We build slurry tankers whose toolbars feed injectors and trailing shoes through hoses. We need a hydraulically driven rotary distributor head that splits the pumped slurry among those hoses and chops the straw and twine in it.

1. Volume and cost: 150 heads a year, works cost up to €3,500 each, tooling up to €8,000 in all.
2. Hoses: 20 of 3 in bore, bend radius 350 mm. Shares equal within 10%. Clear bore to each hose at least 45 mm, with 70 mm of straight pipe to clamp on.
3. Supply: a flexible 8 in hose from below, flanged, four M16 bolts on a 300 mm circle. It is slung from the frame with a metre of slack.
4. Pressure: no venting up to 1 bar. Venting starts by 1.5 bar. The chamber holds 2 bar. It drains when the pump stops.
5. Chopping: at least 1,000 N of push at every outlet. The head frees itself from a jam with the driver in the cab.
6. Tractor oil: 60 L/min, up to 200 bar.
7. Stones: one person opens the chamber without tools, by at least 60 degrees. At most 250 N to lower or raise the cover and 150 N per hand to fasten it.
8. Mounting: the toolbar has a level pad above and an upright pad behind, each with four 1/2-13 bolts. Patterns are 44 x 100 mm above and 120 high x 100 mm behind. The upper pattern's centre is 46 mm in front of the upright pad; the rear one's is 98 mm below the level pad.
9. Room: 750 mm high from the supply flange, slurry hoses included. Hose mouths inside a 1,300 mm circle, everything else within 800 mm of the centre line. Dry mass up to 270 kg.
10. Duty: full head, 3 g field shocks, outdoors, in manure. Cutting parts must be renewable with the drive motor left in place.

---

## What 2 bar and 3 g ask for

The chamber needs room for 20 outlets of 3 in tube on one circle. At 303 mm radius they stand 2 × 303 × sin 9° = 94.8 mm apart, which leaves about 18 mm between 76.2 mm tubes for a welding torch. That leads to a drum of 762 mm outside diameter.

- **Cover thrust:** 0.2 N/mm² × π × 381² = 91 kN. With an allowance for squeezing the seal, I take 17 kN on each of six clamps.
- **Hanging load:** 240 kg of head plus at most 135 kg of slurry, at 3 g, is 11 kN.
- **Cutting:** the push must reach the far edge of an outlet hole, 328 mm from the axis.

## Outlets up, stones down

Outlets in the floor would drain well, but every stone would fall onto the knives. I put the outlets in the top plate and the inlet in the lid underneath, so stones settle in the lid, away from the cut.

Outlets that point straight up are simplest. Their hoses would need 340 mm to the plate, 70 mm of clamp length, 350 mm of bend and 38 mm of half hose: 798 mm against the 750 allowed. So each tube leaves at 40° from vertical and turns outward in two 22.5° mitres, to end 5° above level. The mouths lie within 1,171 mm.

## Equal shares through equal holes

The tubes have a 70.2 mm bore. Metering is done in front of them, by 50.8 mm holes in a plate. Sixteen such holes equal the 203.2 mm inlet: (203.2 / 50.8)² = 16. The two knives cover about 3.7 holes on average, so about sixteen stay open.

This plate is also the cutting face. Cutting on the welded outlet plate would save a piece, but wear would then scrap the body. The wear plate is screwed on, with its screw heads 1.2 mm under the face.

## Knives that turn themselves

Fixed blades blunt at one spot. I use two free discs, 178 mm across, at the ends of an arm. The plate rolls them round, so the whole rim wears, and they cut in both directions. They sweep from 378 to 734 mm diameter and cover every hole.

Each disc turns on the cone of its countersunk screw. Shims bring it to bear lightly on the plate. The arm, 12.7 mm thick, acts as its spring when pressure bows the plates.

## Drive without a gearbox

A small motor with a gearbox adds height, cost and another seal. A 400 cm³ orbital motor turns at 60 / 0.4 = 150 rpm and drives the rotor directly. At 140 bar it gives 400 × 14 / 2π = 891 N·m, about 778 after losses.

The reversing valve is set to 140 bar: a jam raises the pressure and the rotor backs off. At 90 bar the motor would give 500 N·m, which leaves two knives that cut at once only 625 N each. Two 8 mm dowels on a 114 mm circle take the reaction, 778 / 0.114 = 6.8 kN each, or 6,800 / (8 × 7) = 121 MPa in the outlet plate. The key presses with 778 / 0.0159 = 49 kN on 38 × 4 mm of keyway. That is 322 MPa, so the drive flange is made of bar tempered to 600 MPa yield. The C45 key takes the same pressure, so its yield must be fixed on the order too. With one knife jammed, the arm bends at 778,000 / 43,300 = 18 MPa. The shaft seal sits between a shoulder and a snap ring, so neither slurry nor grease can push it out.

## A lid one person can lower

A flat lid held to 150 MPa needs √(1.24 × 0.2 × 386² / 150) = 15.7 mm of plate, or 59 kg. Lowering it takes 59 × 9.81 × 427 / 818 = 302 N at the rim, which is too much. A dished lid of 4.76 mm comes to an estimated 37 kg complete, and 190 N.

Loose bolts need tools. Swing bolts with wing handles don't, and they stay on the drum. Four would carry 25.5 kN each, 279 MPa in a 1/2-13 thread; six give 17,000 / 91.5 = 186 MPa in S355. Disc springs beside each eye hold the bolt out of the way.

The handles' grips reach 79 mm from the bolt. With a reach of 68 mm, a dry thread and seat would ask for about 165 N per hand; these take 165 × 68 / 79 = 142 N at their very tips.

The hinge arms have 2 mm of float each way, so only the clamps squeeze the seal: 2 mm of 12.7, or 16%.

## Venting and draining

The relief valve's spring sits 20 mm compressed at 30 N/mm: 600 N on a 76 mm seat, which opens at 1.3 bar. Pointing straight out, the valve would reach about 880 mm from the axis. An elbow lays it alongside the drum, at 710 mm. A small check valve lets air in for draining.

## Made from plate and tube

At 150 a year and €8,000 of tooling, a cast drum or a pressed lid is out. Sawn mitres need no bending tools, and the lid needs one spinning former.

| Pieces | Material | Process and what it asks |
|---|---|---|
| Outlet plate, 19.05 mm | S355 | laser cut; bed and housing seat faced after welding, in one set-up |
| Drum ring, 7.94 mm | S355 | strip cut flat, rolled, seam welded |
| Outlet tubes, 3 mm wall | mild steel | mitre sawn: plane cuts only |
| Bracket plates, hinge ears and arms, inlet flange | mild steel | laser cut, stock thickness |
| Clevis ears, lid lugs | S355 | laser cut; lugs bent |
| Lid dish | S355 | spun: large radii |
| Wear plate, 12.4 mm | wear steel, 450 HB | laser cut, countersunk, ground |
| Knives | stainless 420 | turned, hardened, ground |
| Drive flange | stainless 420, tempered to 600 MPa yield | turned, broached; seal track hardened and ground |
| Seal housing, valve base plate | C45 | turned; milled |
| Knife arm | S355 | laser cut, tapped |
| Hub cap, shims | stainless 304 | turned; laser cut |
| Swing eyes and rods | S355 | turned, welded |
| Wing handles | ductile iron | sand cast, tapped |

The weldments are zinc plated. Motor, reversing valve, relief and air valves, hoses, seals, disc springs, dowels and fasteners are bought.

## Order of assembly

1. Weld, face and plate the body; weld and plate the lid.
2. Fit dowels, seal, snap ring and motor to the housing, and screw it to the outlet plate from below.
3. Fit the wear plate, which covers those screws.
4. Fit the drive flange and its centre bolt, then the arm with its knives, shimmed to bear, then the hub cap.
5. Fit the valve base plate. Hang the lid and fit the clamps.
6. Fit the valves and hoses.

## Check against the brief

| Target | Verdict |
|---|---|
| €3,500, €8,000 tooling | not costed; served by plate and tube, direct drive and bought hydraulics |
| Shares within 10% | to be tested |
| 45 mm bore, 70 mm clamp length | met: 50.8 mm, and 80 mm on the short side |
| Supply flange | met: four 17.5 mm holes on 300 mm |
| Vent from 1 to 1.5 bar | 1.3 bar by calculation; opening and flow to be tested |
| Hold 2 bar | to be tested; estimate 200 MPa in the dish at the lugs |
| Drains itself | to be tested |
| 1,000 N at every outlet | met by calculation for one knife, not shown for two that cut at once. Slurry pushes each with about 800 N: drag 2 × 800 × 0.2 × 0.278 = 89 N·m. That leaves (778 − 89) / 0.328 = 2,100 N for one knife, 1,050 N each for two. That last 5% rests on a guessed friction of 0.2, without shim preload or seal drag: measure drag and stall torque, and fit a larger motor if the push falls short |
| Frees itself | to be tested |
| Oil supply | met: 150 rpm at 60 L/min; motor rated 200 bar, valve and pressure hoses at least 210; base plate 20 × (19² + 9.5²) / (19² − 9.5²) = 33 MPa round its ports |
| Cover opens 60°, 250 N | angle met: 75°. Force to be tested: 190 N for the drained lid alone, without supply hose or stones |
| 150 N to fasten | missed with thread and seat dry: about 142 N at the grips' tips, but 165 × 68 / 74 = 152 N only 5 mm further in. The grips must be longer, and their room checked; the force with grease is still to be measured |
| Toolbar pads | met: tapped 1/2-13 on 44 × 100 and 120 × 100 mm, centred 46 mm in front of the upright pad and 97.7 mm below the level one |
| 270 kg, 750 mm high | met: 240 kg, about 640 mm |
| 1,300 mm circle, 800 mm reach | met: 1,171 and 710 mm |
| 3 g | to be tested; cheeks 11,000 × 88 / 26,900 + 6 = 42 MPa, level mounting plate 146,000 / 1,790 = 82 MPa, for a shock straight down. Sideways and fore-and-aft shocks have yet to be worked out |
| Manure | to be tested |
| Renewable cutters | met: all come off from below |

One weak spot is upkeep: the knives run with no gap, so wear has to be taken up with shims. That stays open until a wear trial shows how often, and the buyer says whether it suits him.

Safe opening is missed. The lid has no stay and must be lowered by hand, so it can drop on whoever frees the last clamp. It needs a self-closing catch opposite the hinge and a strut that slows its fall, sized with stones and hose in place. Nor does opening it stop the knives: a valve worked by the lid must then send the motor's oil to return.

Still to be worked out are the catch's room under the relief port, the strut's force and anchor points, and the oil valve's size and linkage. The model below has none of the three, and they hold up its release.

design.py (build123d, millimetres) builds the pieces and their assembly, and ends with product, the parts list, where each made piece names the folder of its shop programs. Its other words: bodies: what moves as one, the first standing still; joins: how the copies of a body hold; joints: a tree, each at 0 in the pose drawn; after: joints that move first; holds_by: the pair that keeps a setting, or hand, or load; stops: copies that meet at the end of a range; springs: their two ends; cables: drawn only; order: each copy with the way it comes from, and how far; show: about six seconds of the product at work; stands: false if it is held, hung or bolted down; mounted: what a wall, door or bench holds; comes_out: pulls right out; part_of: the larger machine; in_place: wound, tied or threaded where it sits; yearly: how many are made in a year; spec: the ratings, loads, sizes and flows of such a product. Part 1 of 2:

FILE: design.py
"""Hydraulic rotary slurry distributor: 30 in drum, 20 outlets, motor on top, lid and inlet underneath."""
from math import cos, radians, sin, sqrt, tan

from build123d import *


# Stock plate, and the threads
THIN, PLATE, THICK, HEAVY = 3.42, 6.35, 9.53, 12.7
DISH_T, DRUM_T, OUTLET_T = 4.76, 7.94, 19.05  # the walls that hold 2 bar
D14, D516, M8, D38, M10, D12, D34 = 6.35, 7.938, 8, 9.525, 10, 12.7, 19.05
JIC4, ORB10, NPT1, NPT2 = 11.11, 22.23, 33.4, 60.3  # 7/16-20, 7/8-14, 1 in and 2 in pipe
COARSE = {D14: 1.27, D516: 1.411, M8: 1.25, D38: 1.588, M10: 1.5, D12: 1.954, D34: 2.54}
TAP_DRILL = {D14: 5.1, M8: 6.8, D38: 8, M10: 8.5, D12: 10.8, D34: 16.5}
DRILLED_ON, END_CHAMFER = 5, 1.5
PORT_PITCH = {D14: 0.907, JIC4: 1.27, D34: 1.588, ORB10: 1.814, NPT1: 2.209, NPT2: 2.209}

# Inlet: 8 in bore, on a square four-hole flange
FLANGE_W, FLANGE_CORNER, FLANGE_HOLE = 266, 20, 17.5
FLANGE_PCD = 300
NECK_D, NECK_L = 215.9, 75
NECK_BORE = NECK_D - 2 * PLATE

# Lid
LID_R, LID_H, KNUCKLE_R = 391, 145, 40
CROWN_R, CROWN_ANGLE = 560, 25
FLAT_R = LID_R - KNUCKLE_R - (CROWN_R - KNUCKLE_R) * sin(radians(CROWN_ANGLE))
KNUCKLE_H = KNUCKLE_R + (CROWN_R - KNUCKLE_R) * (1 - cos(radians(CROWN_ANGLE)))
GROOVE_OUT = LID_R - DISH_T - 0.2
GROOVE_IN, SHELF_W, BAND_H = 367, 25.4, 15  # seal groove
SEAL_IN, SEAL_W, SEAL_T, SEAL_SQUEEZE = 368.5, 15.9, 12.7, 2

# Drum
DRUM_R, DRUM_H, DRUM_LAP, PLATE_PROUD = 381, 109, 3, 4
PLATE_R = DRUM_R - DRUM_T - 0.15  # the ring is drawn shut round the plate before its seam is welded

# Heights
LID_Z = THICK + NECK_L
DRUM_Z = LID_Z + LID_H - DRUM_LAP
SHELF_Z = DRUM_Z + SEAL_SQUEEZE - SEAL_T
TOP_Z = DRUM_Z + DRUM_H + PLATE_PROUD  # top of the outlet plate

# The wear plate's bed and the seal housing's seat are faced after welding, so that the rotor runs true to the plate
BED_D, BED_CUT, SEAT_D, SEAT_CUT = 736, 1, 142, 2
BED_Z, SEAT_Z = TOP_Z - OUTLET_T + BED_CUT, TOP_Z - SEAT_CUT

# Outlets: three mitred lengths of 3 in tube, for 3 in hose
OUTLETS, OUTLET_AZ, OUTLET_R = 20, -96, 303
TUBE_D, TUBE_WALL = 76.2, 3
RISE, MITRE = 50, 11.25
RISER_L, BEND_L, SPIGOT_L = 182, 84, 88
OUTLET_HOLE, METER_HOLE = 69, 50.8  # the metering holes that the knives leave open add up to the inlet's area

# Mounting bracket; the hinge, the motor's ports and the relief port lie on its centre line
MAIN_AZ = 30
BRACKET_W, BRACKET_H, BRACKET_FRONT, BRACKET_BACK = 172, 288, 42, 134
BRACKET_GAP = BRACKET_W - 2 * THICK
CHEEK_BROW, CHEEK_SLOPE, CHEEK_TOE = 24, 60, -92
CHEEK_HEEL, HEEL_H, BACK_H = 90, 75, 170
MOUNT_SPAN, TOP_PITCH, BACK_PITCH = 100, 44, 120  # tapped 1/2-13, for bolts that come in from the toolbar

# Lid clamps: swing bolts with 1/2-13 wing handles, greased on thread and seat; 17 kN each at 2 bar
CLAMPS, SWING_R, SWING_Z = 6, 404, TOP_Z - 64
HANDLE_TURNS = (40, 60, 60, 130, 50, 60)  # beside the hinge, the grips keep clear of the opening lid's lugs
SWING_RANGES = (69, 130, 153, 130, 130, 153)  # the handle stays clear of the relief valve and the outlets
EAR_L, EAR_H, EAR_GAP, EAR_CORNER, PIVOT_HOLE = 47, 50, 23, 10, 13.5
EYE_D, EYE_BORE, EYE_CHAMFER, EYE_SOCKET_D, EYE_SOCKET = 30, 13, 0.5, 13, 2
DRAG_D, DRAG_BORE, DRAG_T, DRAG_FREE, DRAG_FITTED = 28, 14.2, 0.8, 1.8, 1.2
EYE_L = EAR_GAP - 2 * DRAG_FITTED
ROD_L, ROD_THREAD = 172, 54
LUG_Z, LUG_WEB, LUG_WING, LUG_ANGLE, LUG_OUT, LUG_CORNER, LUG_SLOT = TOP_Z - 222, 30, 40, 50, 420, 22, 14.3
BEND_R = 9.5
HUB_D, HUB_H, GRIP_D, GRIP_L, GRIP_DROP, GRIP_ROOT = 30, 32, 15, 88, 28, 9
PIVOT_L, PIVOT_THREAD, NUT_H = 57.15, 31.75, 15

# Lid hinge
HINGE_AZ, HINGE_R, HINGE_Z = MAIN_AZ + 180, 427, TOP_Z - 74
HINGE_GAP, HINGE_PLAY, HINGE_HOLE, HINGE_CORNER = 110, 1, 13.2, 12
HINGE_FLOAT = 2  # each way in the arms' slots, so that the clamps alone squeeze the seal
HINGE_NOSE, HINGE_EAR_H, HINGE_LOBE, HINGE_DROP, HINGE_FOOT = 24, 44, 34, 82, 36
PIN_D, PIN_L, PIN_HOLE = 12.7, 156, 3.2
WASHER_D, WASHER_T = 35, 2.8
PIN_SPAN = HINGE_GAP + 2 * (PLATE + WASHER_T) + PIN_HOLE + 1.6

# Orbital motor, 400 cm3: 150 rpm on 60 L/min, and 778 N m when the valve reverses it at 140 bar
# SAE A four-bolt face and 1-1/4 in keyed shaft
MOTOR_W, MOTOR_H, MOTOR_FLANGE, MOTOR_PCD, PILOT_D, PILOT_H = 106, 212, 16, 106.4, 82.55, 6.35
SHAFT_D, SHAFT_L, COLLAR_D, COLLAR_L, KEY_W, KEY_L = 31.75, 64, 38, 10, 7.94, 46
MOTOR_PORTS, DRAIN_PORT = ((-16, 172), (16, 198)), (0, 58)
PAD_W, PAD_H, PAD_T = 72, 58, 4  # the raised face that carries the two ports
MOTOR_SCREW_L = 31.75

# Seal housing, with a 60 x 80 x 7 pressure seal between a shoulder and a DIN 472 ring
HOUSING_D, HOUSING_H, SPIGOT_D, SPIGOT_H, HOUSING_PCD = 140, 44, 88, 11, 114
TRACK_D, OIL_SEAL_D, OIL_SEAL_W, GREASE_BORE = 60, 80, 7, 68
CLIP_D, CLIP_T, CLIP_SLOT, CLIP_Z = 83.5, 2.5, 2.65, -8
SHOULDER_Z = CLIP_Z + CLIP_SLOT + OIL_SEAL_W
ORING_D, ORING_CORD, ORING_SLOT, ORING_DEPTH = 132.5, 2.5, 3.4, 1.9
DOWEL_D, DOWEL_L, DOWEL_AZ, DOWEL_IN = 8, 20, 22.5, 12  # two dowels take the motor's reversing torque, 6.8 kN each
DOWEL_LEAD, DOWEL_DRILL, DOWEL_REAMED, DOWEL_PRESS, DOWEL_SLIP = 1.6, 7.8, 13, 7.98, 8.03
TAPPED_DEPTH, NIPPLE_AZ, NIPPLE_Z, NIPPLE_TAP, GREASE_WAY = 20, 202.5, 26, 9, 5.5

# Wear plate and rotor
WEAR_D, WEAR_T, WEAR_BORE = 734, 12.4, 82  # clear of the drum's inside weld
WEAR_PCDS, WEAR_RING = (300, 686), 10  # two rings of screws; however they fit, the metering holes meet the outlets
WEAR_SCREW_L, WEAR_SINK, WEAR_TAP, WEAR_DRILL = 20, 1.2, 11, 13.5  # the outer ring's holes are blind
FLAT_HEAD = {M8: (17.92, 90, 5), M10: (22.4, 90, 6), D34: (36.5, 82, 12.7)}  # across, angle, key; ISO 10642 in the plates
HOUSING_SCREW_L, FLAT_SINK, CLEAR8, CLEAR10, CLEAR38 = 30, 0.3, 9, 11, 10.3
KNIFE_R, KNIFE_D, KNIFE_BACK, KNIFE_T, KNIFE_LAND = 278, 178, 140, 16, 0.3
KNIFE_BORE, KNIFE_PLAY, KNIFE_HEAD_SINK = 20.5, 0.15, 2  # the knife turns on the plain cone of its screw's head; its bore clears the thread
KNIFE_SCREW_L, KNIFE_NUT_H, KNIFE_NUT_AF = 50.8, 15.6, 27  # two threads stand out of the nut
# The shims bring the knives to bear lightly on the wear plate, and take up their wear. The arm is their spring, about 1.3 kN/mm:
# it gives as pressure bows the plates, and the slurry presses each knife on the holes with about 400 N a bar
KNIFE_SHIM_D, KNIFE_SHIM_T, THIN_SHIM_T, FLANGE_SHIM_D, FLANGE_SHIM_T = 86, 1.52, 1.21, 145, 0.91
ARM_END_R, ARM_HUB_R, ARM_BORE, ARM_PCD, ARM_BOLTS, ARM_BOLT_L = 37, 85, 76.8, 106, 6, 25.4
LOCK_D, LOCK_T = 17.3, 2.4
WEAR_Z = BED_Z - WEAR_T  # the cutting faces of plate and knives
ARM_Z = WEAR_Z - KNIFE_T - KNIFE_SHIM_T - THIN_SHIM_T  # top of the arm
DRIVE_Z = ARM_Z + FLANGE_SHIM_T  # underside of the drive flange's disc
DISC_D, DISC_T, BOSS_D, BOSS_DOWN, BOSS_UP = 132, 14, 76.2, 14, 34
HUB_TOP = SEAT_Z + HOUSING_H - COLLAR_L - DRIVE_Z
HUB_FLOOR = HUB_TOP - (SHAFT_L - COLLAR_L + 1)  # 1 past the shaft's end, so that the bolt clamps the hub
HUB_BORE, KEYWAY_W, KEYWAY_TO, POCKET_D, TRACK_LEAD, TRACK_TAPER = 31.78, 7.97, 19.6, 50, 5, 2
TRACK_RELIEF_D, TRACK_RELIEF, BORE_CHAMFER = 59, 3, 1
CAP_THREAD, CAP_DEPTH, CAP_RELIEF, CAP_D, CAP_T, CAP_AF, CAP_HEX = 15, 17, 5, 75, 4, 41, 10
CAP_SEAL_D, CAP_SEAL_WEB, CAP_SEAL_BORE, CAP_SEAL_T, CAP_SEAL_LIP = 73, 64.5, 60.6, 3.4, 0.5  # G 2 bonded seal
RETAINER_D, RETAINER_T, CENTRE_BOLT_L = 46, 10, 38.1

# Reversing valve on its base plate; #8 ORB ports, #8 JIC hose ends
VALVE_AZ, VALVE_Z = -88.5, TOP_Z - 57
CARRIER_R, CARRIER_W, CARRIER_H = 412, 122, 84
BASE_W, BASE_H, BASE_T = 104, 82, 38
BASE_SCREWS, BASE_SCREW_L, BASE_CLEAR, BASE_CBORE, BASE_CBORE_H = ((-38, 32), (38, -32)), 44.45, 8.5, 13.5, 11
BASE_NUT_AF, BASE_NUT_H = 12.7, 8.7  # behind the bracket
PORT_THREAD, PORT_DRILL, PORT_SPOT_D, PORT_SPOT = 14.5, 17.5, 30, 0.5  # SAE J1926-1 port, 3/4-16
PORT_SEAT_D, PORT_SEAT, PORT_SEAT_ANGLE, STUD_NECK, STUD_RING_D, STUD_RING_CORD = 20.6, 2.5, 15, 16.8, 18.57, 2.21
PORT_SEAT_END = PORT_SEAT_D - 2 * PORT_SEAT * tan(radians(PORT_SEAT_ANGLE))
DRILLING, DRILLING_END, OIL_HOLE, OIL_R = 10, 11, 8, 13
VALVE_W, VALVE_H, VALVE_T, VALVE_SCREW_SPAN, VALVE_SCREW_L, VALVE_TAP = 110, 62, 49, (57, 47), 50.8, 13
VALVE_ORING_D, VALVE_ORING_CORD = 11, 1.78
STUD_L, HEX_L, FLARE_L, NUT_GAP = 11, 8, 16, 3
HOSE_D, DRAIN_D, HOSE_END_L, DRAIN_END_L, CRIMP_L, ELBOW_L, ELBOW_LEG = 21, 14, 82, 62, 30, 38, 14

# Side ports, 2 in and 1 in NPT
PORT_Z = TOP_Z - 54
RELIEF_R, RELIEF_BORE, RELIEF_ELBOW, RELIEF_SCREWED = 500, 49, 57, 19
RELIEF_SEAT, RELIEF_BELL, RELIEF_SPRING, RELIEF_LIFT = 96, 34, 236, 10
COIL_D, COIL_WIRE, COILS = 68, 10, 13
VENT_AZ, VENT_R, VENT_BORE, VENT_ELBOW, VENT_STREET, VENT_SCREWED, VENT_TILT = -30, 460, 25, 33, 46, 16, 20

UP = (Align.CENTER, Align.CENTER, Align.MIN)
DOWN = (Align.CENTER, Align.CENTER, Align.MAX)
FLIP = Rot(X=180)


def polar(length, angle):
    return Vector(length * cos(radians(angle)), length * sin(radians(angle)))


def radial(azimuth, out=0, z=0):
    return Rot(Z=azimuth) * Pos(out, 0, z)


def circle_of(diameter, count, start=0):
    return [radial(start + 360 * i / count, diameter / 2) for i in range(count)]


def half_section(*points):
    """A sketch of (radius, z) corners, to be revolved about z."""
    with BuildSketch(Plane.XZ) as section:
        Polygon(*points, align=None)
    return section.sketch


def hexagon(across_flats, z, height):
    """A hexagon prism with the corners turned off, as on nuts and bolt heads."""
    with BuildPart() as prism:
        with BuildSketch(Plane.XY.offset(z)):
            RegularPolygon(across_flats / 2, 6, major_radius=False)
        extrude(amount=height)
        r, c = across_flats / 2, across_flats / 16
        revolve(half_section((0, z), (r, z), (1.2 * r, z + c), (1.2 * r, z + height - c), (r, z + height), (0, z + height)), mode=Mode.INTERSECT)
    return prism.part


def make_ring(outside, bore, height):
    with BuildPart() as ring:
        Cylinder(outside / 2, height, align=UP)
        Hole(bore / 2)
    return ring.part


def tapped(d, depth, drilled=0):
    """A blind thread from z = 0 down, with the drilled room under it."""
    with BuildPart() as hole:
        Cylinder(d / 2, depth, align=DOWN)
        Cylinder(TAP_DRILL[d] / 2, drilled or depth + DRILLED_ON, align=DOWN)
    return hole.part


def drum_wall(radius, side):
    """How far out a round wall lies, at this distance beside the radial line."""
    return sqrt(radius**2 - side**2) + 0.02


# ---------------------------------------------------------------- body

INNER_SCREWS, OUTER_SCREWS = [circle_of(pcd, WEAR_RING, OUTLET_AZ - MAIN_AZ + 180 / OUTLETS) for pcd in WEAR_PCDS]
WEAR_SCREWS = INNER_SCREWS + OUTER_SCREWS
DOWELS = circle_of(HOUSING_PCD, 2, DOWEL_AZ)


def outlet_blank():
    with BuildSketch() as blank:
        Circle(PLATE_R)
        Circle(SPIGOT_D / 2 + 0.4, mode=Mode.SUBTRACT)
        with PolarLocations(OUTLET_R, OUTLETS, OUTLET_AZ - MAIN_AZ):
            Circle(OUTLET_HOLE / 2, mode=Mode.SUBTRACT)
    return blank.face()


def make_outlet_plate():
    with BuildPart() as plate:
        extrude(outlet_blank(), amount=OUTLET_T)
        Cylinder(BED_D / 2, BED_CUT, align=UP, mode=Mode.SUBTRACT)
        with Locations((0, 0, OUTLET_T)):
            Hole(SEAT_D / 2, SEAT_CUT)
        with Locations(*INNER_SCREWS):
            Hole(M8 / 2)
        with Locations(*OUTER_SCREWS), Locations(Pos(Z=BED_CUT) * FLIP):
            add(tapped(M8, WEAR_TAP, WEAR_DRILL), mode=Mode.SUBTRACT)
        with Locations(Pos(Z=BED_CUT) * FLIP), PolarLocations(HOUSING_PCD / 2, 4):
            CounterSinkHole(CLEAR10 / 2, sink_d(M10) / 2, OUTLET_T, 90)
        with Locations(*DOWELS):
            Hole(DOWEL_SLIP / 2)
    return plate.part


def sink_d(d, sink=FLAT_SINK):
    """Mouth of a countersink that puts a flat head this far under the face."""
    across, angle, _ = FLAT_HEAD[d]
    return across + 2 * sink * tan(radians(angle / 2))


def make_drum_ring():
    with BuildPart() as ring:
        add(make_ring(2 * DRUM_R, 2 * (DRUM_R - DRUM_T), DRUM_H))
        for azimuth, bore in ((MAIN_AZ, RELIEF_BORE), (VENT_AZ, VENT_BORE)):
            with BuildSketch(Plane(origin=(0, 0, PORT_Z - DRUM_Z), z_dir=polar(1, azimuth))):
                Circle(bore / 2)
            extrude(amount=2 * DRUM_R, mode=Mode.SUBTRACT)
    return ring.part


def mitred_tube(length, start, end):
    with BuildPart() as tube:
        with BuildSketch():
            Circle(TUBE_D / 2)
            Circle(TUBE_D / 2 - TUBE_WALL, mode=Mode.SUBTRACT)
        extrude(amount=length + TUBE_D, both=True)
        split(bisect_by=Plane.XY.rotated((0, -start, 0)), keep=Keep.TOP)
        split(bisect_by=Plane(Pos(Z=length) * Rot(Y=-end)), keep=Keep.BOTTOM)
    return tube.part


RISER, BEND, SPIGOT = (RISER_L, 90 - RISE, -MITRE), (BEND_L, MITRE, -MITRE), (SPIGOT_L, MITRE, 0)


def make_outlet_riser():
    return mitred_tube(*RISER)


def make_outlet_bend():
    return mitred_tube(*BEND)


def make_outlet_spigot():
    return mitred_tube(*SPIGOT)


def make_bracket_cheek():
    brow = BRACKET_H - CHEEK_BROW
    toe = brow - (BRACKET_FRONT - CHEEK_TOE) * tan(radians(CHEEK_SLOPE))
    with BuildPart() as cheek:
        with BuildSketch():
            Polygon((CHEEK_TOE, 0), (CHEEK_HEEL, 0), (BRACKET_BACK, HEEL_H), (BRACKET_BACK, BRACKET_H),
                    (BRACKET_FRONT, BRACKET_H), (BRACKET_FRONT, brow), (CHEEK_TOE, toe), align=None)
        extrude(amount=THICK)
    return cheek.part


def mounting_plate(length, pitch):
    with BuildPart() as plate:
        Box(length, BRACKET_GAP, HEAVY, align=UP)
        with GridLocations(pitch, MOUNT_SPAN, 2, 2):
            Hole(D12 / 2)
    return plate.part


def make_bracket_top():
    return mounting_plate(BRACKET_BACK - BRACKET_FRONT, TOP_PITCH)


def make_bracket_back():
    return mounting_plate(BACK_H, BACK_PITCH)


def make_clevis_ear():
    root = drum_wall(DRUM_R, EAR_GAP / 2) - SWING_R
    with BuildPart() as ear:
        with BuildSketch() as flat:
            with Locations((root + EAR_L / 2, 0)):
                Rectangle(EAR_L, EAR_H)
            fillet(flat.vertices().group_by(Axis.X)[-1], EAR_CORNER)
        extrude(amount=PLATE)
        Hole(PIVOT_HOLE / 2)
    return ear.part


def make_hinge_ear():
    root, under = drum_wall(DRUM_R, HINGE_GAP / 2) - HINGE_R, HINGE_NOSE - HINGE_EAR_H
    with BuildPart() as ear:
        with BuildSketch() as flat:
            Polygon((root, HINGE_NOSE), (root, under), (-HINGE_NOSE, under), (-HINGE_NOSE, -HINGE_LOBE),
                    (HINGE_NOSE, -HINGE_LOBE), (HINGE_NOSE, HINGE_NOSE), align=None)
            fillet([v for v in flat.vertices() if v.X > 0 or v.Y < under - 1], HINGE_CORNER)
        extrude(amount=PLATE)
        Hole(HINGE_HOLE / 2)
    return ear.part


CARRIER_LEG = CARRIER_R - drum_wall(DRUM_R, CARRIER_W / 2 - PLATE)


def make_valve_bracket():
    inner, leg = CARRIER_W / 2 - PLATE, CARRIER_LEG
    with BuildPart() as bracket:
        with BuildSketch(Plane.XZ) as channel:
            Rectangle(CARRIER_W, leg, align=(Align.CENTER, Align.MAX))
            fillet(channel.vertices().group_by(Axis.Y)[-1], BEND_R + PLATE)
            with Locations((0, -PLATE - leg)):
                RectangleRounded(2 * inner, 2 * leg, BEND_R, mode=Mode.SUBTRACT)
        extrude(amount=CARRIER_H / 2, both=True)
        with Locations(*BASE_SCREWS):
            Hole(BASE_CLEAR / 2)
    return bracket.part


# ---------------------------------------------------------------- lid

def dish_line(inset):
    """Flat, crown, knuckle and skirt of the lid, this far inside its outer face."""
    with BuildLine() as line:
        Line((NECK_BORE / 2, inset), (FLAT_R, inset))
        CenterArc((FLAT_R, CROWN_R), CROWN_R - inset, -90, CROWN_ANGLE)
        CenterArc((LID_R - KNUCKLE_R, KNUCKLE_H), KNUCKLE_R - inset, CROWN_ANGLE - 90, 90 - CROWN_ANGLE)
        Line((LID_R - inset, KNUCKLE_H), (LID_R - inset, LID_H))
    return line.line


def lid_radius(z):
    """Outside radius of the lid at a height on its crown or knuckle."""
    h = z - LID_Z
    if h > KNUCKLE_H - KNUCKLE_R * cos(radians(CROWN_ANGLE)):
        return LID_R - KNUCKLE_R + sqrt(KNUCKLE_R**2 - (KNUCKLE_H - h)**2)
    return FLAT_R + sqrt(CROWN_R**2 - (CROWN_R - h)**2)


def make_lid_dish():
    with BuildPart() as dish:
        with BuildSketch(Plane.XZ):
            with BuildLine():
                add([dish_line(0), dish_line(DISH_T)])
                Line((NECK_BORE / 2, 0), (NECK_BORE / 2, DISH_T))
                Line((LID_R, LID_H), (LID_R - DISH_T, LID_H))
            make_face()
        revolve(axis=Axis.Z)
    return dish.part


def make_seal_shelf():
    return make_ring(2 * GROOVE_OUT, 2 * (GROOVE_OUT - SHELF_W), PLATE)


def make_seal_band():
    return make_ring(2 * GROOVE_IN, 2 * (GROOVE_IN - THIN), BAND_H)


def make_lid_seal():
    return make_ring(2 * (SEAL_IN + SEAL_W), 2 * SEAL_IN, SEAL_T)


def make_inlet_neck():
    return make_ring(NECK_D, NECK_BORE, NECK_L)

def make_inlet_flange():
    with BuildPart() as flange:
        with BuildSketch():
            RectangleRounded(FLANGE_W, FLANGE_W, FLANGE_CORNER)
        extrude(amount=THICK)
        Hole(NECK_BORE / 2)
        with PolarLocations(FLANGE_PCD / 2, 4, 45):
            Hole(FLANGE_HOLE / 2)
    return flange.part


WING_ROOT = Vector(LUG_WEB / 2, THICK + BEND_R) + polar(BEND_R, LUG_ANGLE - 90)  # on the lug's upper face


def wing_edge(along):
    """Where a lug's wing meets the lid, measured outward from the swing bolt."""
    spot = WING_ROOT + polar(along, LUG_ANGLE)
    return round(drum_wall(lid_radius(LUG_Z + spot.Y), spot.X) + 0.15 - SWING_R, 1)

def lug_wing():
    """One wing, flat: x runs outward from the lid, y away from the bend."""
    out = LUG_OUT - SWING_R
    with BuildSketch() as wing:
        with BuildLine():
            for first, last in ((0, LUG_WING / 4), (LUG_WING / 4, LUG_WING)):
                ThreePointArc(*[(wing_edge(s), s) for s in (first, (first + last) / 2, last)])
            Polyline((wing_edge(LUG_WING), LUG_WING), (out, LUG_WING), (out, 0), (wing_edge(0), 0))
        make_face()
        fillet(wing.vertices().group_by(Axis.X)[-1].sort_by(Axis.Y)[-1], LUG_CORNER)
    return wing.sketch


def lug_web(width):
    """The flat middle of a lug, with a tongue that reaches the lid and an open slot for the swing bolt."""
    tongue, out = lid_radius(LUG_Z + THICK) + 0.1 - SWING_R, LUG_OUT - SWING_R
    with BuildSketch() as web:
        for inner, across in ((wing_edge(0), width), (tongue, LUG_WEB - PLATE)):
            with Locations(((inner + out) / 2, 0)):
                Rectangle(out - inner, across)
        with Locations((out, 0)):
            SlotCenterToCenter(2 * out, LUG_SLOT, mode=Mode.SUBTRACT)
    return web.sketch


def make_lid_lug():
    with BuildPart() as lug:
        extrude(lug_web(LUG_WEB), amount=THICK)
        bend = revolve(lug.faces().sort_by(Axis.Y)[-1], Axis((0, LUG_WEB / 2, THICK + BEND_R), (1, 0, 0)), LUG_ANGLE)
        with BuildSketch(Plane(Pos(0, WING_ROOT.X, WING_ROOT.Y) * Rot(X=LUG_ANGLE))):
            add(lug_wing())
        wing = extrude(amount=-THICK)
        mirror([bend, wing], Plane.XZ)
    return lug.part


ARM_SIDE = HINGE_GAP / 2 - HINGE_PLAY - PLATE  # inner face of a hinge arm


def make_hinge_arm():
    root, ledge = drum_wall(LID_R, ARM_SIDE) - HINGE_R, HINGE_FOOT - HINGE_DROP
    neck = HINGE_NOSE - 3
    with BuildPart() as arm:
        with BuildSketch() as flat:
            Polygon((root, -HINGE_DROP), (neck, -HINGE_DROP), (neck, neck), (-neck, neck), (-neck, ledge), (root, ledge), align=None)
            fillet([v for v in flat.vertices() if v.X > 0 or v.Y > 0], HINGE_CORNER)
            SlotCenterToCenter(2 * HINGE_FLOAT, HINGE_HOLE, rotation=90, mode=Mode.SUBTRACT)
        extrude(amount=PLATE)
    return arm.part


def make_hinge_pin():
    with BuildPart() as pin:
        Cylinder(PIN_D / 2, PIN_L)
        chamfer(pin.edges().filter_by(GeomType.CIRCLE), END_CHAMFER)
        with Locations((0, 0, -PIN_SPAN / 2), (0, 0, PIN_SPAN / 2)):
            Cylinder(PIN_HOLE / 2, 2 * PIN_D, rotation=(90, 0, 0), mode=Mode.SUBTRACT)
    return pin.part


def make_swing_eye():
    with BuildPart() as eye:
        Cylinder(EYE_D / 2, EYE_L)
        chamfer(eye.edges().filter_by(GeomType.CIRCLE), EYE_CHAMFER)
        Hole(EYE_BORE / 2)
        with Locations(Pos(Y=-EYE_D / 2) * Rot(X=90)):
            Hole(EYE_SOCKET_D / 2, EYE_SOCKET)  # locates the rod for welding
    return eye.part


def make_swing_rod():
    with BuildPart() as rod:
        Cylinder(D12 / 2, ROD_L, align=UP)
        chamfer(rod.edges().sort_by(Axis.Z)[-1], END_CHAMFER)
    return rod.part


def handle_casting():
    """Hub and grips, hanging from the face that bears on the lug."""
    r = HUB_D / 2
    with BuildPart() as casting:
        revolve(half_section((0, 0), (0, -HUB_H), (r, 1 - HUB_H), (r, 0)))
        fillet(casting.edges().filter_by(GeomType.CIRCLE).sort_by(Axis.Z)[0], 2)
        for side in (-1, 1):
            with Locations(Pos(Z=-GRIP_ROOT) * Rot(Y=side * (90 + GRIP_DROP))):
                Cylinder(GRIP_D / 2, GRIP_L - GRIP_D / 2, align=UP)
                with Locations((0, 0, GRIP_L - GRIP_D / 2)):
                    Sphere(GRIP_D / 2)
        roots = [e for e in casting.edges().filter_by(GeomType.BSPLINE) if abs(e.center().X) > r / 2]
        fillet(roots, 3)
    return casting.part


def make_wing_handle():
    with BuildPart() as handle:
        add(handle_casting())
        Hole(D12 / 2)
    return handle.part


# ---------------------------------------------------------------- drive and cutters

def make_wear_plate():
    with BuildPart() as plate:
        Cylinder(WEAR_D / 2, WEAR_T, align=UP)
        Hole(WEAR_BORE / 2)
        with PolarLocations(OUTLET_R, OUTLETS, OUTLET_AZ - MAIN_AZ):
            Hole(METER_HOLE / 2)
        with Locations(*WEAR_SCREWS), Locations(FLIP):
            CounterSinkHole(CLEAR8 / 2, sink_d(M8, WEAR_SINK) / 2, HEAVY, 90)
    return plate.part


PILOT_BORE, PILOT_DEPTH, LEAD_IN = PILOT_D + 0.03, PILOT_H + 1, 1.5


def make_seal_housing():
    bore, pilot, spigot, outside = OIL_SEAL_D / 2, PILOT_BORE / 2, SPIGOT_D / 2, HOUSING_D / 2
    with BuildPart() as housing:
        revolve(half_section(
            (bore + 0.5, -SPIGOT_H), (spigot - 1, -SPIGOT_H), (spigot, 1 - SPIGOT_H), (spigot, 0), (outside, 0),
            (outside, HOUSING_H - 1), (outside - 1, HOUSING_H), (pilot + BORE_CHAMFER, HOUSING_H), (pilot, HOUSING_H - BORE_CHAMFER),
            (pilot, HOUSING_H - PILOT_DEPTH), (GREASE_BORE / 2, HOUSING_H - PILOT_DEPTH), (GREASE_BORE / 2, SHOULDER_Z),
            (bore, SHOULDER_Z), (bore, LEAD_IN - SPIGOT_H)))
        with Locations((0, 0, CLIP_Z)):
            Cylinder(CLIP_D / 2, CLIP_SLOT, align=UP, mode=Mode.SUBTRACT)
        add(make_ring(ORING_D + ORING_SLOT, ORING_D - ORING_SLOT, ORING_DEPTH), mode=Mode.SUBTRACT)
        with Locations(FLIP), PolarLocations(HOUSING_PCD / 2, 4):
            add(tapped(M10, TAPPED_DEPTH), mode=Mode.SUBTRACT)
        with Locations(*DOWELS), Locations(FLIP):
            CounterBoreHole(DOWEL_DRILL / 2, DOWEL_PRESS / 2, DOWEL_REAMED, DOWEL_REAMED + 1)
        with Locations((0, 0, HOUSING_H)), PolarLocations(MOTOR_PCD / 2, 4, 45):
            add(tapped(D12, TAPPED_DEPTH), mode=Mode.SUBTRACT)
        with Locations(Rot(Z=NIPPLE_AZ) * Pos(outside, 0, NIPPLE_Z) * Rot(Y=90)):
            Hole(D14 / 2, NIPPLE_TAP)
            Hole(GREASE_WAY / 2, outside)
    return housing.part


CAP_RELIEF_D = NPT2 + 0.7


def make_drive_flange():
    track, boss, disc = TRACK_D / 2, BOSS_D / 2, DISC_D / 2
    relief = CAP_DEPTH - BOSS_DOWN
    with BuildPart() as flange:
        revolve(half_section(
            (NPT2 / 2, -BOSS_DOWN), (boss - 1, -BOSS_DOWN), (boss, 1 - BOSS_DOWN), (boss, 0), (disc, 0), (disc, DISC_T),
            (boss, DISC_T), (boss, BOSS_UP), (TRACK_RELIEF_D / 2, BOSS_UP), (TRACK_RELIEF_D / 2, BOSS_UP + TRACK_RELIEF),
            (track, BOSS_UP + TRACK_RELIEF), (track, HUB_TOP - TRACK_LEAD), (track - TRACK_TAPER, HUB_TOP),
            (HUB_BORE / 2 + BORE_CHAMFER, HUB_TOP), (HUB_BORE / 2, HUB_TOP - BORE_CHAMFER), (HUB_BORE / 2, HUB_FLOOR),
            (POCKET_D / 2, HUB_FLOOR), (POCKET_D / 2, relief + CAP_RELIEF),
            (CAP_RELIEF_D / 2, relief + CAP_RELIEF), (CAP_RELIEF_D / 2, relief), (NPT2 / 2, relief)))
        with Locations((KEYWAY_TO / 2, 0, HUB_FLOOR)):
            Box(KEYWAY_TO, KEYWAY_W, HUB_TOP, align=UP, mode=Mode.SUBTRACT)
        with PolarLocations(ARM_PCD / 2, ARM_BOLTS):
            Hole(D38 / 2)
    return flange.part


def make_retaining_washer():
    return make_ring(RETAINER_D, CLEAR38, RETAINER_T)


CAP_NECK_D, CAP_NECK_L = NPT2 - 3.3, 4


def make_hub_cap():
    with BuildPart() as cap:
        revolve(half_section((0, -CAP_T), (CAP_D / 2, -CAP_T), (CAP_D / 2, 0), (CAP_NECK_D / 2, 0), (CAP_NECK_D / 2, CAP_NECK_L),
                             (NPT2 / 2, CAP_NECK_L), (NPT2 / 2, CAP_THREAD - END_CHAMFER), (NPT2 / 2 - END_CHAMFER, CAP_THREAD), (0, CAP_THREAD)))
        with BuildSketch(Plane.XY.offset(-CAP_T)):
            RegularPolygon(CAP_AF / 2, 6, major_radius=False)
        extrude(amount=-CAP_HEX)
    return cap.part


def make_knife_arm():
    slope = (ARM_HUB_R - ARM_END_R) / KNIFE_R
    normal = Vector(slope, sqrt(1 - slope**2))
    waist, shoulder = normal * ARM_HUB_R, Vector(KNIFE_R, 0) + normal * ARM_END_R
    with BuildPart() as arm:
        with BuildSketch():
            Polygon((0, 0), (KNIFE_R, 0), shoulder, waist, align=None)
            mirror(about=Plane.XZ)
            mirror(about=Plane.YZ)
            Circle(ARM_HUB_R)
            with PolarLocations(KNIFE_R, 2):
                Circle(ARM_END_R)
        extrude(amount=HEAVY)
        Hole(ARM_BORE / 2)
        with PolarLocations(ARM_PCD / 2, ARM_BOLTS):
            Hole(CLEAR38 / 2)
        with PolarLocations(KNIFE_R, 2):
            Hole(D34 / 2)
    return arm.part


def make_flange_shim():
    with BuildPart() as shim:
        add(make_ring(FLANGE_SHIM_D, ARM_BORE, FLANGE_SHIM_T))
        with PolarLocations(ARM_PCD / 2, ARM_BOLTS):
            Hole(CLEAR38 / 2)
    return shim.part


def make_knife_shim():
    return make_ring(KNIFE_SHIM_D, D34 + 0.55, KNIFE_SHIM_T)


def make_thin_knife_shim():
    return make_ring(KNIFE_SHIM_D, D34 + 0.55, THIN_SHIM_T)


KNIFE_SINK = sink_d(D34, KNIFE_HEAD_SINK + KNIFE_PLAY)


def make_knife():
    with BuildPart() as knife:
        revolve(half_section((0, 0), (0, -KNIFE_T), (KNIFE_BACK / 2, -KNIFE_T), (KNIFE_D / 2, -KNIFE_LAND), (KNIFE_D / 2, 0)))
        CounterSinkHole(KNIFE_BORE / 2, KNIFE_SINK / 2)
    return knife.part


BASE_PORTS = {0: BASE_W / 2, 90: BASE_H / 2, 180: BASE_W / 2, 270: BASE_H / 2}  # feed, motor, motor, return


def base_port(angle):
    """The middle of a port's spot face."""
    return Rot(Z=angle) * Pos(BASE_PORTS[angle] - PORT_SPOT, 0, BASE_T / 2) * Rot(Y=90)


def oil_port(depth):
    """Spot face, the O-ring's seat, thread, tap drill, and an oil way this deep."""
    drilled = PORT_THREAD + DRILLED_ON
    with BuildPart() as cavity:
        revolve(half_section(
            (0, 1), (PORT_SPOT_D / 2, 1), (PORT_SPOT_D / 2, 0), (PORT_SEAT_D / 2, 0), (PORT_SEAT_END / 2, -PORT_SEAT), (D34 / 2, -PORT_SEAT - 0.1),
            (D34 / 2, -PORT_THREAD), (PORT_DRILL / 2, -PORT_THREAD), (PORT_DRILL / 2, -drilled), (DRILLING / 2, -drilled),
            (DRILLING / 2, -depth), (0, -depth - 0.18 * DRILLING)))
    return cavity.part


def make_valve_base_plate():
    with BuildPart() as base:
        Box(BASE_W, BASE_H, BASE_T, align=UP)
        for angle, reach in BASE_PORTS.items():
            with Locations(base_port(angle)):
                add(oil_port(reach - PORT_SPOT - DRILLING_END), mode=Mode.SUBTRACT)
        with Locations((0, 0, BASE_T)):
            with PolarLocations(OIL_R, 4):
                Hole(OIL_HOLE / 2, BASE_T / 2)
            with GridLocations(*VALVE_SCREW_SPAN, 2, 2):
                add(tapped(D14, VALVE_TAP), mode=Mode.SUBTRACT)
            with Locations(*BASE_SCREWS):
                CounterBoreHole(BASE_CLEAR / 2, BASE_CBORE / 2, BASE_CBORE_H)
    return base.part


# ---------------------------------------------------------------- bought fasteners and seals

def make_hex_bolt(d, length):
    with BuildPart() as bolt:
        add(hexagon(1.5 * d, 0, 0.63 * d))
        Cylinder(d / 2, length, align=DOWN)
    return bolt.part


def make_socket_screw(d, length):
    with BuildPart() as screw:
        Cylinder(0.75 * d, d, align=UP)
        Cylinder(d / 2, length, align=DOWN)
        with BuildSketch(Plane.XY.offset(d)):
            RegularPolygon(0.375 * d, 6, major_radius=False)
        extrude(amount=-0.55 * d, mode=Mode.SUBTRACT)
    return screw.part


def head_depth(d):
    across, angle, _ = FLAT_HEAD[d]
    return (across - d) / 2 / tan(radians(angle / 2))


def make_flat_screw(d, length):
    across, _, key = FLAT_HEAD[d]
    with BuildPart() as screw:
        revolve(half_section((0, 0), (0, -length), (d / 2, -length), (d / 2, -head_depth(d)), (across / 2, 0)))
        with BuildSketch():
            RegularPolygon(key / 2, 6, major_radius=False)
        extrude(amount=-0.35 * d, mode=Mode.SUBTRACT)
    return screw.part


def make_lock_nut(d, height, across_flats=0):
    with BuildPart() as nut:
        add(hexagon(across_flats or 1.5 * d, 0, 0.8 * height))
        Cylinder(0.7 * d, height, align=UP)
        Hole(d / 2)
    return nut.part


def make_lock_washer():
    with BuildPart() as washer:
        add(make_ring(LOCK_D, 9.7, LOCK_T))
        with Locations(Pos(LOCK_D / 2, 0, LOCK_T / 2) * Rot(X=30)):
            Box(LOCK_D / 2, 0.5, 4 * LOCK_T, mode=Mode.SUBTRACT)
    return washer.part


def make_drag_spring():
    """Drawn unloaded, its outer edge on z = 0."""
    cone = DRAG_FREE - DRAG_T
    with BuildPart() as spring:
        revolve(half_section((DRAG_D / 2, 0), (DRAG_D / 2, DRAG_T), (DRAG_BORE / 2, DRAG_FREE), (DRAG_BORE / 2, cone)))
    return spring.part


def make_dowel():
    with BuildPart() as dowel:
        with Locations((0, 0, DOWEL_LEAD)):
            Cylinder(DOWEL_D / 2, DOWEL_L - DOWEL_LEAD, align=UP)
        fillet(dowel.edges().sort_by(Axis.Z)[-1], 0.08 * DOWEL_D)
        Cone(DOWEL_D / 2 - DOWEL_LEAD * tan(radians(15)), DOWEL_D / 2, DOWEL_LEAD, align=UP)
    return dowel.part


def make_split_pin():
    """Seated with its eye at z = 0, the legs opened behind the hinge pin."""
    with BuildPart() as pin:
        with Locations(Pos(Z=3.2) * Rot(X=90)):
            Torus(2.2, 0.9)
        with Locations((0, 0, 1)):
            Cylinder(1.4, PIN_D + 2, align=DOWN)
        for side in (-1, 1):
            with Locations(Pos(Z=-PIN_D - 0.5) * Rot(Y=side * 20)):
                Cylinder(0.9, 14, align=DOWN)
    return pin.part


def make_o_ring(mean_d, cord):
    with BuildPart() as ring:
        Torus(mean_d / 2, cord / 2)
    return ring.part


def make_cap_seal_lip():
    r, web, t = CAP_SEAL_BORE / 2, CAP_SEAL_WEB / 2 - 0.01, CAP_SEAL_T
    with BuildPart() as lip:
        revolve(half_section((r, 1), (r + 0.5, -CAP_SEAL_LIP), (r + 1, -CAP_SEAL_LIP), (web, 0),
                             (web, t), (r + 1, t + CAP_SEAL_LIP), (r + 0.5, t + CAP_SEAL_LIP), (r, t - 1)))
    return lip.part


def make_shaft_seal():
    """The open side faces +z; the jacket is 0.3 over its bore and the lip 0.6 under its shaft."""
    r, out, w = TRACK_D / 2 - 0.3, OIL_SEAL_D / 2 + 0.15, OIL_SEAL_W
    with BuildPart() as seal:
        revolve(half_section((out, 0), (out, w), (out - 2.6, w), (out - 2.6, 2.2), (r + 2.6, 2.2), (r + 2.6, w - 0.4),
                             (r + 1.8, w - 0.4), (r, w - 2), (r, w - 2.5), (r + 1.8, 0)))
    return seal.part


def make_snap_ring():
    with BuildPart() as ring:
        with BuildSketch():
            Circle(CLIP_D / 2)
            with Locations((0, -1.4)):
                Circle(CLIP_D / 2 - 5.6, mode=Mode.SUBTRACT)
            with Locations((0, -CLIP_D / 2)):
                Rectangle(10, 20, mode=Mode.SUBTRACT)
        extrude(amount=CLIP_T)
    return ring.part


def make_grease_nipple():
    with BuildPart() as nipple:
        add(hexagon(8, 0, 4))
        revolve(half_section((0, -5), (D14 / 2, -5), (D14 / 2, 4), (2.4, 6), (3.2, 8), (3.2, 9), (1.6, 11.5), (0, 11.5)))
    return nipple.part


# ---------------------------------------------------------------- bought hydraulics

def motor_port(side, height):
    pad = PAD_T if height > MOTOR_H - PAD_H else 0
    return Pos(-MOTOR_W / 2 - pad, side, height) * Rot(Y=-90)


def make_motor():
    with BuildPart() as motor:
        with BuildSketch():
            RectangleRounded(MOTOR_W, MOTOR_W, 16)
        extrude(amount=MOTOR_H)
        with BuildSketch(Plane.XY.offset(110), Plane.XY.offset(150)):  # joints of the gear set
            Rectangle(2 * MOTOR_W, 2 * MOTOR_W)
            RectangleRounded(MOTOR_W - 2, MOTOR_W - 2, 15, mode=Mode.SUBTRACT)
        extrude(amount=2, mode=Mode.SUBTRACT)
        with Locations((-4, 0, MOTOR_H)):
            Box(62, 48, 10, align=UP)
        with Locations((-MOTOR_W / 2, 0, MOTOR_H)):
            Box(2 * PAD_T, PAD_W, PAD_H, align=DOWN)
        Cylinder(PILOT_D / 2, PILOT_H, align=DOWN)
        with Locations((0, 0, MOTOR_FLANGE)), PolarLocations(MOTOR_PCD / 2, 4, 45):
            Hole(6.75, MOTOR_FLANGE)
            with Locations((12, 0)):
                Box(50, 30, 56, align=UP, mode=Mode.SUBTRACT)  # pockets for the screws
        with Locations((0, 0, -PILOT_H)):
            Cylinder(COLLAR_D / 2 + 0.05, 50, align=UP, mode=Mode.SUBTRACT)
        with Locations(*[motor_port(*port) for port in MOTOR_PORTS]):
            Hole(ORB10 / 2, 16)
        with Locations(motor_port(*DRAIN_PORT)):
            Hole(JIC4 / 2, 14)
    return motor.part


def make_key():
    with BuildPart() as key:
        with BuildSketch(Plane.YZ):
            SlotOverall(KEY_L, KEY_W, rotation=90)
        extrude(amount=KEY_W)
    return key.part


KEY_AT = Pos(KEYWAY_TO - 0.2 - KEY_W, 0, -(COLLAR_L + SHAFT_L) / 2)


def make_motor_shaft():
    with BuildPart() as shaft:
        with Locations((0, 0, -COLLAR_L)):
            Cylinder(COLLAR_D / 2, COLLAR_L + 50 - PILOT_H, align=UP)
        Cylinder(SHAFT_D / 2, SHAFT_L, align=DOWN)
        add(KEY_AT * make_key(), mode=Mode.SUBTRACT)
        with Locations(Pos(Z=-SHAFT_L) * FLIP):
            Hole(D38 / 2, 32)
    return shaft.part


VALVE_SCREW_SEAT = VALVE_T - 8

def make_reversing_valve():
    w, flat = VALVE_W / 2, 23
    with BuildPart() as valve:
        with BuildSketch(Plane.XZ):
            Polygon((-w, 0), (w, 0), (w, VALVE_T - 7), (flat, VALVE_T), (-flat, VALVE_T), (-w, VALVE_T - 7), align=None)
        extrude(amount=VALVE_H / 2, both=True)
        with Locations((0, 0, VALVE_T)), GridLocations(*VALVE_SCREW_SPAN, 2, 2):
            CounterBoreHole(3.4, 5.3, VALVE_T - VALVE_SCREW_SEAT)
        with Locations(FLIP), PolarLocations(OIL_R, 4):
            CounterBoreHole(OIL_HOLE / 2, (VALVE_ORING_D + VALVE_ORING_CORD) / 2, 0.75 * VALVE_ORING_CORD, 20)
        for turn in (0, 180):  # the spool at rest: feed to one motor line, the other to return
            with Locations(Rot(Z=turn) * Pos(OIL_R / 2, OIL_R / 2, 16) * Rot(Z=45) * Rot(X=90)):
                Cylinder(OIL_HOLE / 2, sqrt(2) * OIL_R, mode=Mode.SUBTRACT)
        for side in (-1, 1):
            with Locations(Pos(side * 36, -2, VALVE_T - 4) * Rot(Y=side * 12)):  # pressure adjusters with lock nuts
                add([hexagon(16, 0, 11), hexagon(12, 15, 6)])
                Cylinder(5.5, 16, align=UP)
                Cylinder(4, 30, align=UP)
                with Locations((0, 0, 30)):
                    Hole(2.3, 4)
            with Locations(Pos(side * w, 4, 20) * Rot(Y=side * 90)):  # spool plugs
                add(hexagon(22, 0, 6))
    return valve.part


def flare(d, z):
    """Half section of a 37 degree flare stud that starts at this height."""
    return (d / 2, z), (d / 2, z + FLARE_L - 4), (0.42 * d, z + FLARE_L - 4), (0.28 * d, z + FLARE_L), (0, z + FLARE_L)


def make_adapter(port_d, flare_d, neck=0):
    with BuildPart() as adapter:
        add(hexagon(port_d + 3.2, 0, HEX_L))
        revolve(half_section((0, -STUD_L), (port_d / 2, -STUD_L), (port_d / 2, HEX_L), *flare(flare_d, HEX_L)[port_d == flare_d:]))
        Hole(0.25 * flare_d)
        if neck:  # for the O-ring
            with Locations(FLIP):
                add(make_ring(2 * port_d, neck, PORT_SEAT), mode=Mode.SUBTRACT)
    return adapter.part


def swivel_nut(d):
    """Nut and cone seat that go over a flare stud."""
    with BuildPart() as nut:
        add(hexagon(d + 3.2, 0, 19))
        revolve(half_section((0, -NUT_GAP), *flare(d, -NUT_GAP)), mode=Mode.SUBTRACT)
    return nut.part


ELBOW_OUT = Pos(Z=ELBOW_L) * Rot(Y=90)


def make_swivel_elbow():
    with BuildPart() as elbow:
        with Locations((0, 0, ELBOW_L)):
            Box(20, 19.5, 20)
        fillet(elbow.edges().filter_by(Axis.Y).group_by(Axis.Z)[-1].sort_by(Axis.X)[0], 7)
        add(swivel_nut(D34))
        with Locations((0, 0, 19)):
            Cylinder(8, ELBOW_L - 19, align=UP)
        revolve(ELBOW_OUT * half_section((0, 9), (D34 / 2, 9), *flare(D34, ELBOW_LEG - NUT_GAP)[1:]), Axis((0, 0, ELBOW_L), (1, 0, 0)))
        Cylinder(4.7, ELBOW_L + 5, align=UP, mode=Mode.SUBTRACT)
        with Locations(ELBOW_OUT):
            Cylinder(4.7, ELBOW_L, align=UP, mode=Mode.SUBTRACT)
    return elbow.part


def make_hose_end(d, hose_d, length, socket=0):
    r = hose_d / 2 + 1.5
    with BuildPart() as end:
        add([swivel_nut(d), hexagon(d, 23, 10)])
        revolve(half_section((0, 19), (0.4 * d, 19), (0.4 * d, 36), (r, 38), (r + 0.5, 42), (r - 1, 45), (r, 48), (r, length), (0, length)))
        Hole(0.25 * d)
        if socket:
            with Locations((0, 0, length)):
                Hole(hose_d / 2, socket)
    return end.part


def make_motor_hose(route):
    """From a ferrule above the valve to one at the motor."""
    up, inward = Vector(0, 0, 1), polar(1, MAIN_AZ)
    first, last = Vector(route[0]) - up * CRIMP_L, Vector(route[-1]) + inward * CRIMP_L
    with BuildPart() as hose:
        with BuildLine() as path:
            Line(first, route[0])
            Spline(*route, tangents=(up, inward))
            Line(route[-1], last)
        with BuildSketch(Plane(origin=first)):
            Circle(HOSE_D / 2)
            Circle(6.35, mode=Mode.SUBTRACT)
        sweep(path=path.line)
    return hose.part


# ---------------------------------------------------------------- bought pipe fittings and slurry valves

def make_pipe_elbow(d, bore, reach, screwed, street=0):
    """Centre at the origin; a socket toward -z, and toward +x a second one, or a stud that ends at `street`."""
    r = d / 2 + 3
    legs = (FLIP, Rot(Y=90))
    with BuildPart() as elbow:
        Sphere(r)
        with Locations(*legs):
            Cylinder(r, reach - screwed / 2, align=UP)
        if street:
            with Locations(legs[1]):
                Cylinder(d / 2, street, align=UP)
        for leg in legs[:1 if street else 2]:
            with Locations(leg * Pos(Z=reach)):
                Cylinder(r + 4, 0.7 * screwed, align=DOWN)
                Hole(d / 2, screwed)
        Sphere(bore / 2, mode=Mode.SUBTRACT)
        with Locations(*legs):
            Cylinder(bore / 2, 2 * reach, align=UP, mode=Mode.SUBTRACT)
    return elbow.part


VENT_L = 76


def make_air_valve():
    """Brass swing check valve: its flap, drawn shut, lets air in and keeps slurry back."""
    with BuildPart() as valve:
        add([hexagon(41, 0, 18), hexagon(41, VENT_L - 18, 18)])
        Cylinder(20, VENT_L, align=UP)
        with Locations(Pos(Z=VENT_L / 2) * Rot(Y=-90)):
            Cylinder(22, 30, align=UP)
            with Locations((0, 0, 30)):
                Cylinder(24, 5, align=UP)
            with Locations((0, 0, 35)):
                Box(19, 19, 6, rotation=(0, 0, 45), align=UP)
        with Locations(Pos(-18, 0, VENT_L / 2 + 8) * Rot(X=90)):
            Cylinder(4.5, 50)  # the flap's pivot
        with Locations(FLIP, Pos(Z=VENT_L)):
            CounterBoreHole(VENT_BORE / 2, NPT1 / 2, VENT_SCREWED, VENT_L / 2 - 2)
    return valve.part


RELIEF_DISC = RELIEF_SEAT + RELIEF_BELL + RELIEF_SPRING


def make_relief_body():
    """Seat, with the rod, spring disc and setting nuts that stand on it."""
    with BuildPart() as body:
        add(hexagon(72, 4, 20))
        revolve(half_section((0, -RELIEF_SCREWED), (NPT2 / 2, -RELIEF_SCREWED), (NPT2 / 2, 4), (36, 4), (36, 24), (39, 30),
                             (39, RELIEF_SEAT - 22), (44, RELIEF_SEAT - 18), (44, RELIEF_SEAT), (0, RELIEF_SEAT)))
        with Locations(Pos(Z=50) * Rot(Y=-90) * Rot(X=-50)):
            Cylinder(6, 50, align=UP)
            add(hexagon(16, 44, 8))
        with Locations((0, 0, RELIEF_SEAT)):
            CounterBoreHole(RELIEF_BORE / 2, 38, 14)
        with Locations((0, 0, RELIEF_SEAT - 30)):
            Box(70, 13, 14, align=UP)
            Cylinder(D12 / 2, RELIEF_DISC + 104 - RELIEF_SEAT, align=UP)
        with Locations((0, 0, RELIEF_DISC)):
            Cylinder(41, 15, align=UP)
            add([hexagon(22, 15, 14), hexagon(22, 29, 14)])
    return body.part


def make_relief_poppet():
    with BuildPart() as poppet:
        revolve(half_section((0, 0), (47, 0), (48, 1), (48, 14), (45, 20), (45, RELIEF_BELL), (11, RELIEF_BELL),
                             (11, RELIEF_BELL + RELIEF_SPRING - RELIEF_LIFT), (0, RELIEF_BELL + RELIEF_SPRING - RELIEF_LIFT)))
        Hole(D12 / 2 + 0.05)
    return poppet.part


def make_relief_spring():
    with BuildPart() as spring:
        with BuildLine():
            coil = Helix(RELIEF_SPRING / COILS, RELIEF_SPRING, COIL_D / 2)
        with BuildSketch(Plane(origin=coil @ 0, z_dir=coil % 0)):
            Circle(COIL_WIRE / 2)
        sweep(path=coil, is_frenet=True)
        Box(2 * COIL_D, 2 * COIL_D, RELIEF_SPRING, align=UP, mode=Mode.INTERSECT)  # ground ends
    return spring.part


# ---------------------------------------------------------------- places

def upright(side):
    """A flat piece set on edge in a radial plane, its faces from `side` to one thickness less."""
    return Pos(Y=side) * Rot(X=90)


def xyz(place, point=(0, 0, 0)):
    return [round(c, 3) for c in (place * Pos(*point)).position]


def way(place, direction=(0, 0, 1)):
    return [round(c, 6) for c in (place * Pos(*direction)).position - place.position]


MAIN = radial(MAIN_AZ)
TOP = MAIN * Pos(Z=TOP_Z)
HOUSING = MAIN * Pos(Z=SEAT_Z)
MOTOR = HOUSING * Pos(Z=HOUSING_H)
RISERS = [radial(OUTLET_AZ + 360 * i / OUTLETS, OUTLET_R, TOP_Z) * Rot(Y=90 - RISE) for i in range(OUTLETS)]
BENDS = [p * Pos(Z=RISER_L) * Rot(Y=2 * MITRE) for p in RISERS]
SPIGOTS = [p * Pos(Z=BEND_L) * Rot(Y=2 * MITRE) for p in BENDS]
PIVOTS = [radial(360 * i / CLAMPS, SWING_R, SWING_Z) for i in range(CLAMPS)]
LUGS = [p * Pos(Z=LUG_Z - SWING_Z) for p in PIVOTS]
DRAG_SEATS = [p * Rot(X=turn) * Pos(Z=(EYE_L + DRAG_FITTED - DRAG_FREE) / 2) for p in PIVOTS for turn in (90, -90)]
HINGE = radial(HINGE_AZ, HINGE_R, HINGE_Z)
KNIVES = [MAIN * p * Pos(Z=WEAR_Z) for p in circle_of(2 * KNIFE_R, 2)]
ARM_BOLT_SEATS = [MAIN * p * Pos(Z=ARM_Z - HEAVY) * FLIP for p in circle_of(ARM_PCD, ARM_BOLTS)]
RETAINER = MAIN * Pos(Z=DRIVE_Z + HUB_FLOOR) * FLIP
CAP = MAIN * Pos(Z=DRIVE_Z - BOSS_DOWN - CAP_SEAL_T)
GREASE = HOUSING * radial(NIPPLE_AZ, HOUSING_D / 2, NIPPLE_Z) * Rot(Y=90)

BASE = radial(VALVE_AZ, CARRIER_R, VALVE_Z) * Rot(Z=90) * Rot(X=90)
VALVE = BASE * Pos(Z=BASE_T)
BASE_NUTS = [BASE * Pos(x, y, -PLATE) * FLIP for x, y in BASE_SCREWS]
ON_FLARE = Pos(Z=HEX_L + NUT_GAP)
ADAPTERS = [BASE * base_port(angle) for angle in BASE_PORTS]
ELBOWS = [ADAPTERS[i] * ON_FLARE * Rot(Z=-90) for i in (0, 2)]
MOTOR_ADAPTERS = [MOTOR * motor_port(*port) for port in MOTOR_PORTS]
DRAIN_ADAPTER = MOTOR * motor_port(*DRAIN_PORT)
FEED_END, SIDE_END = [p * ELBOW_OUT * Pos(Z=ELBOW_LEG) for p in ELBOWS]
TOP_END, RETURN_END, LOW_END, HIGH_END, DRAIN_END = [p * ON_FLARE for p in (ADAPTERS[1], ADAPTERS[3], *MOTOR_ADAPTERS, DRAIN_ADAPTER)]
MOTOR_HOSE_ENDS = [TOP_END, LOW_END, SIDE_END, HIGH_END]


def ferrule(end, length=HOSE_END_L):
    return tuple(xyz(end, (0, 0, length)))


def over_plate(*points):
    return [(x, y, TOP_Z + z) for x, y, z in points]


RIGHT_ROUTE = [ferrule(TOP_END), *over_plate((13, -427, 113), (16, -412, 208), (-59, -329, 287), (-164, -224, 233), (-173, -167, 223)), ferrule(LOW_END)]
LEFT_ROUTE = [ferrule(SIDE_END), *over_plate((-106, -411, 114), (-136, -378, 180), (-240, -315, 228), (-270, -245, 241), (-252, -172, 251)), ferrule(HIGH_END)]
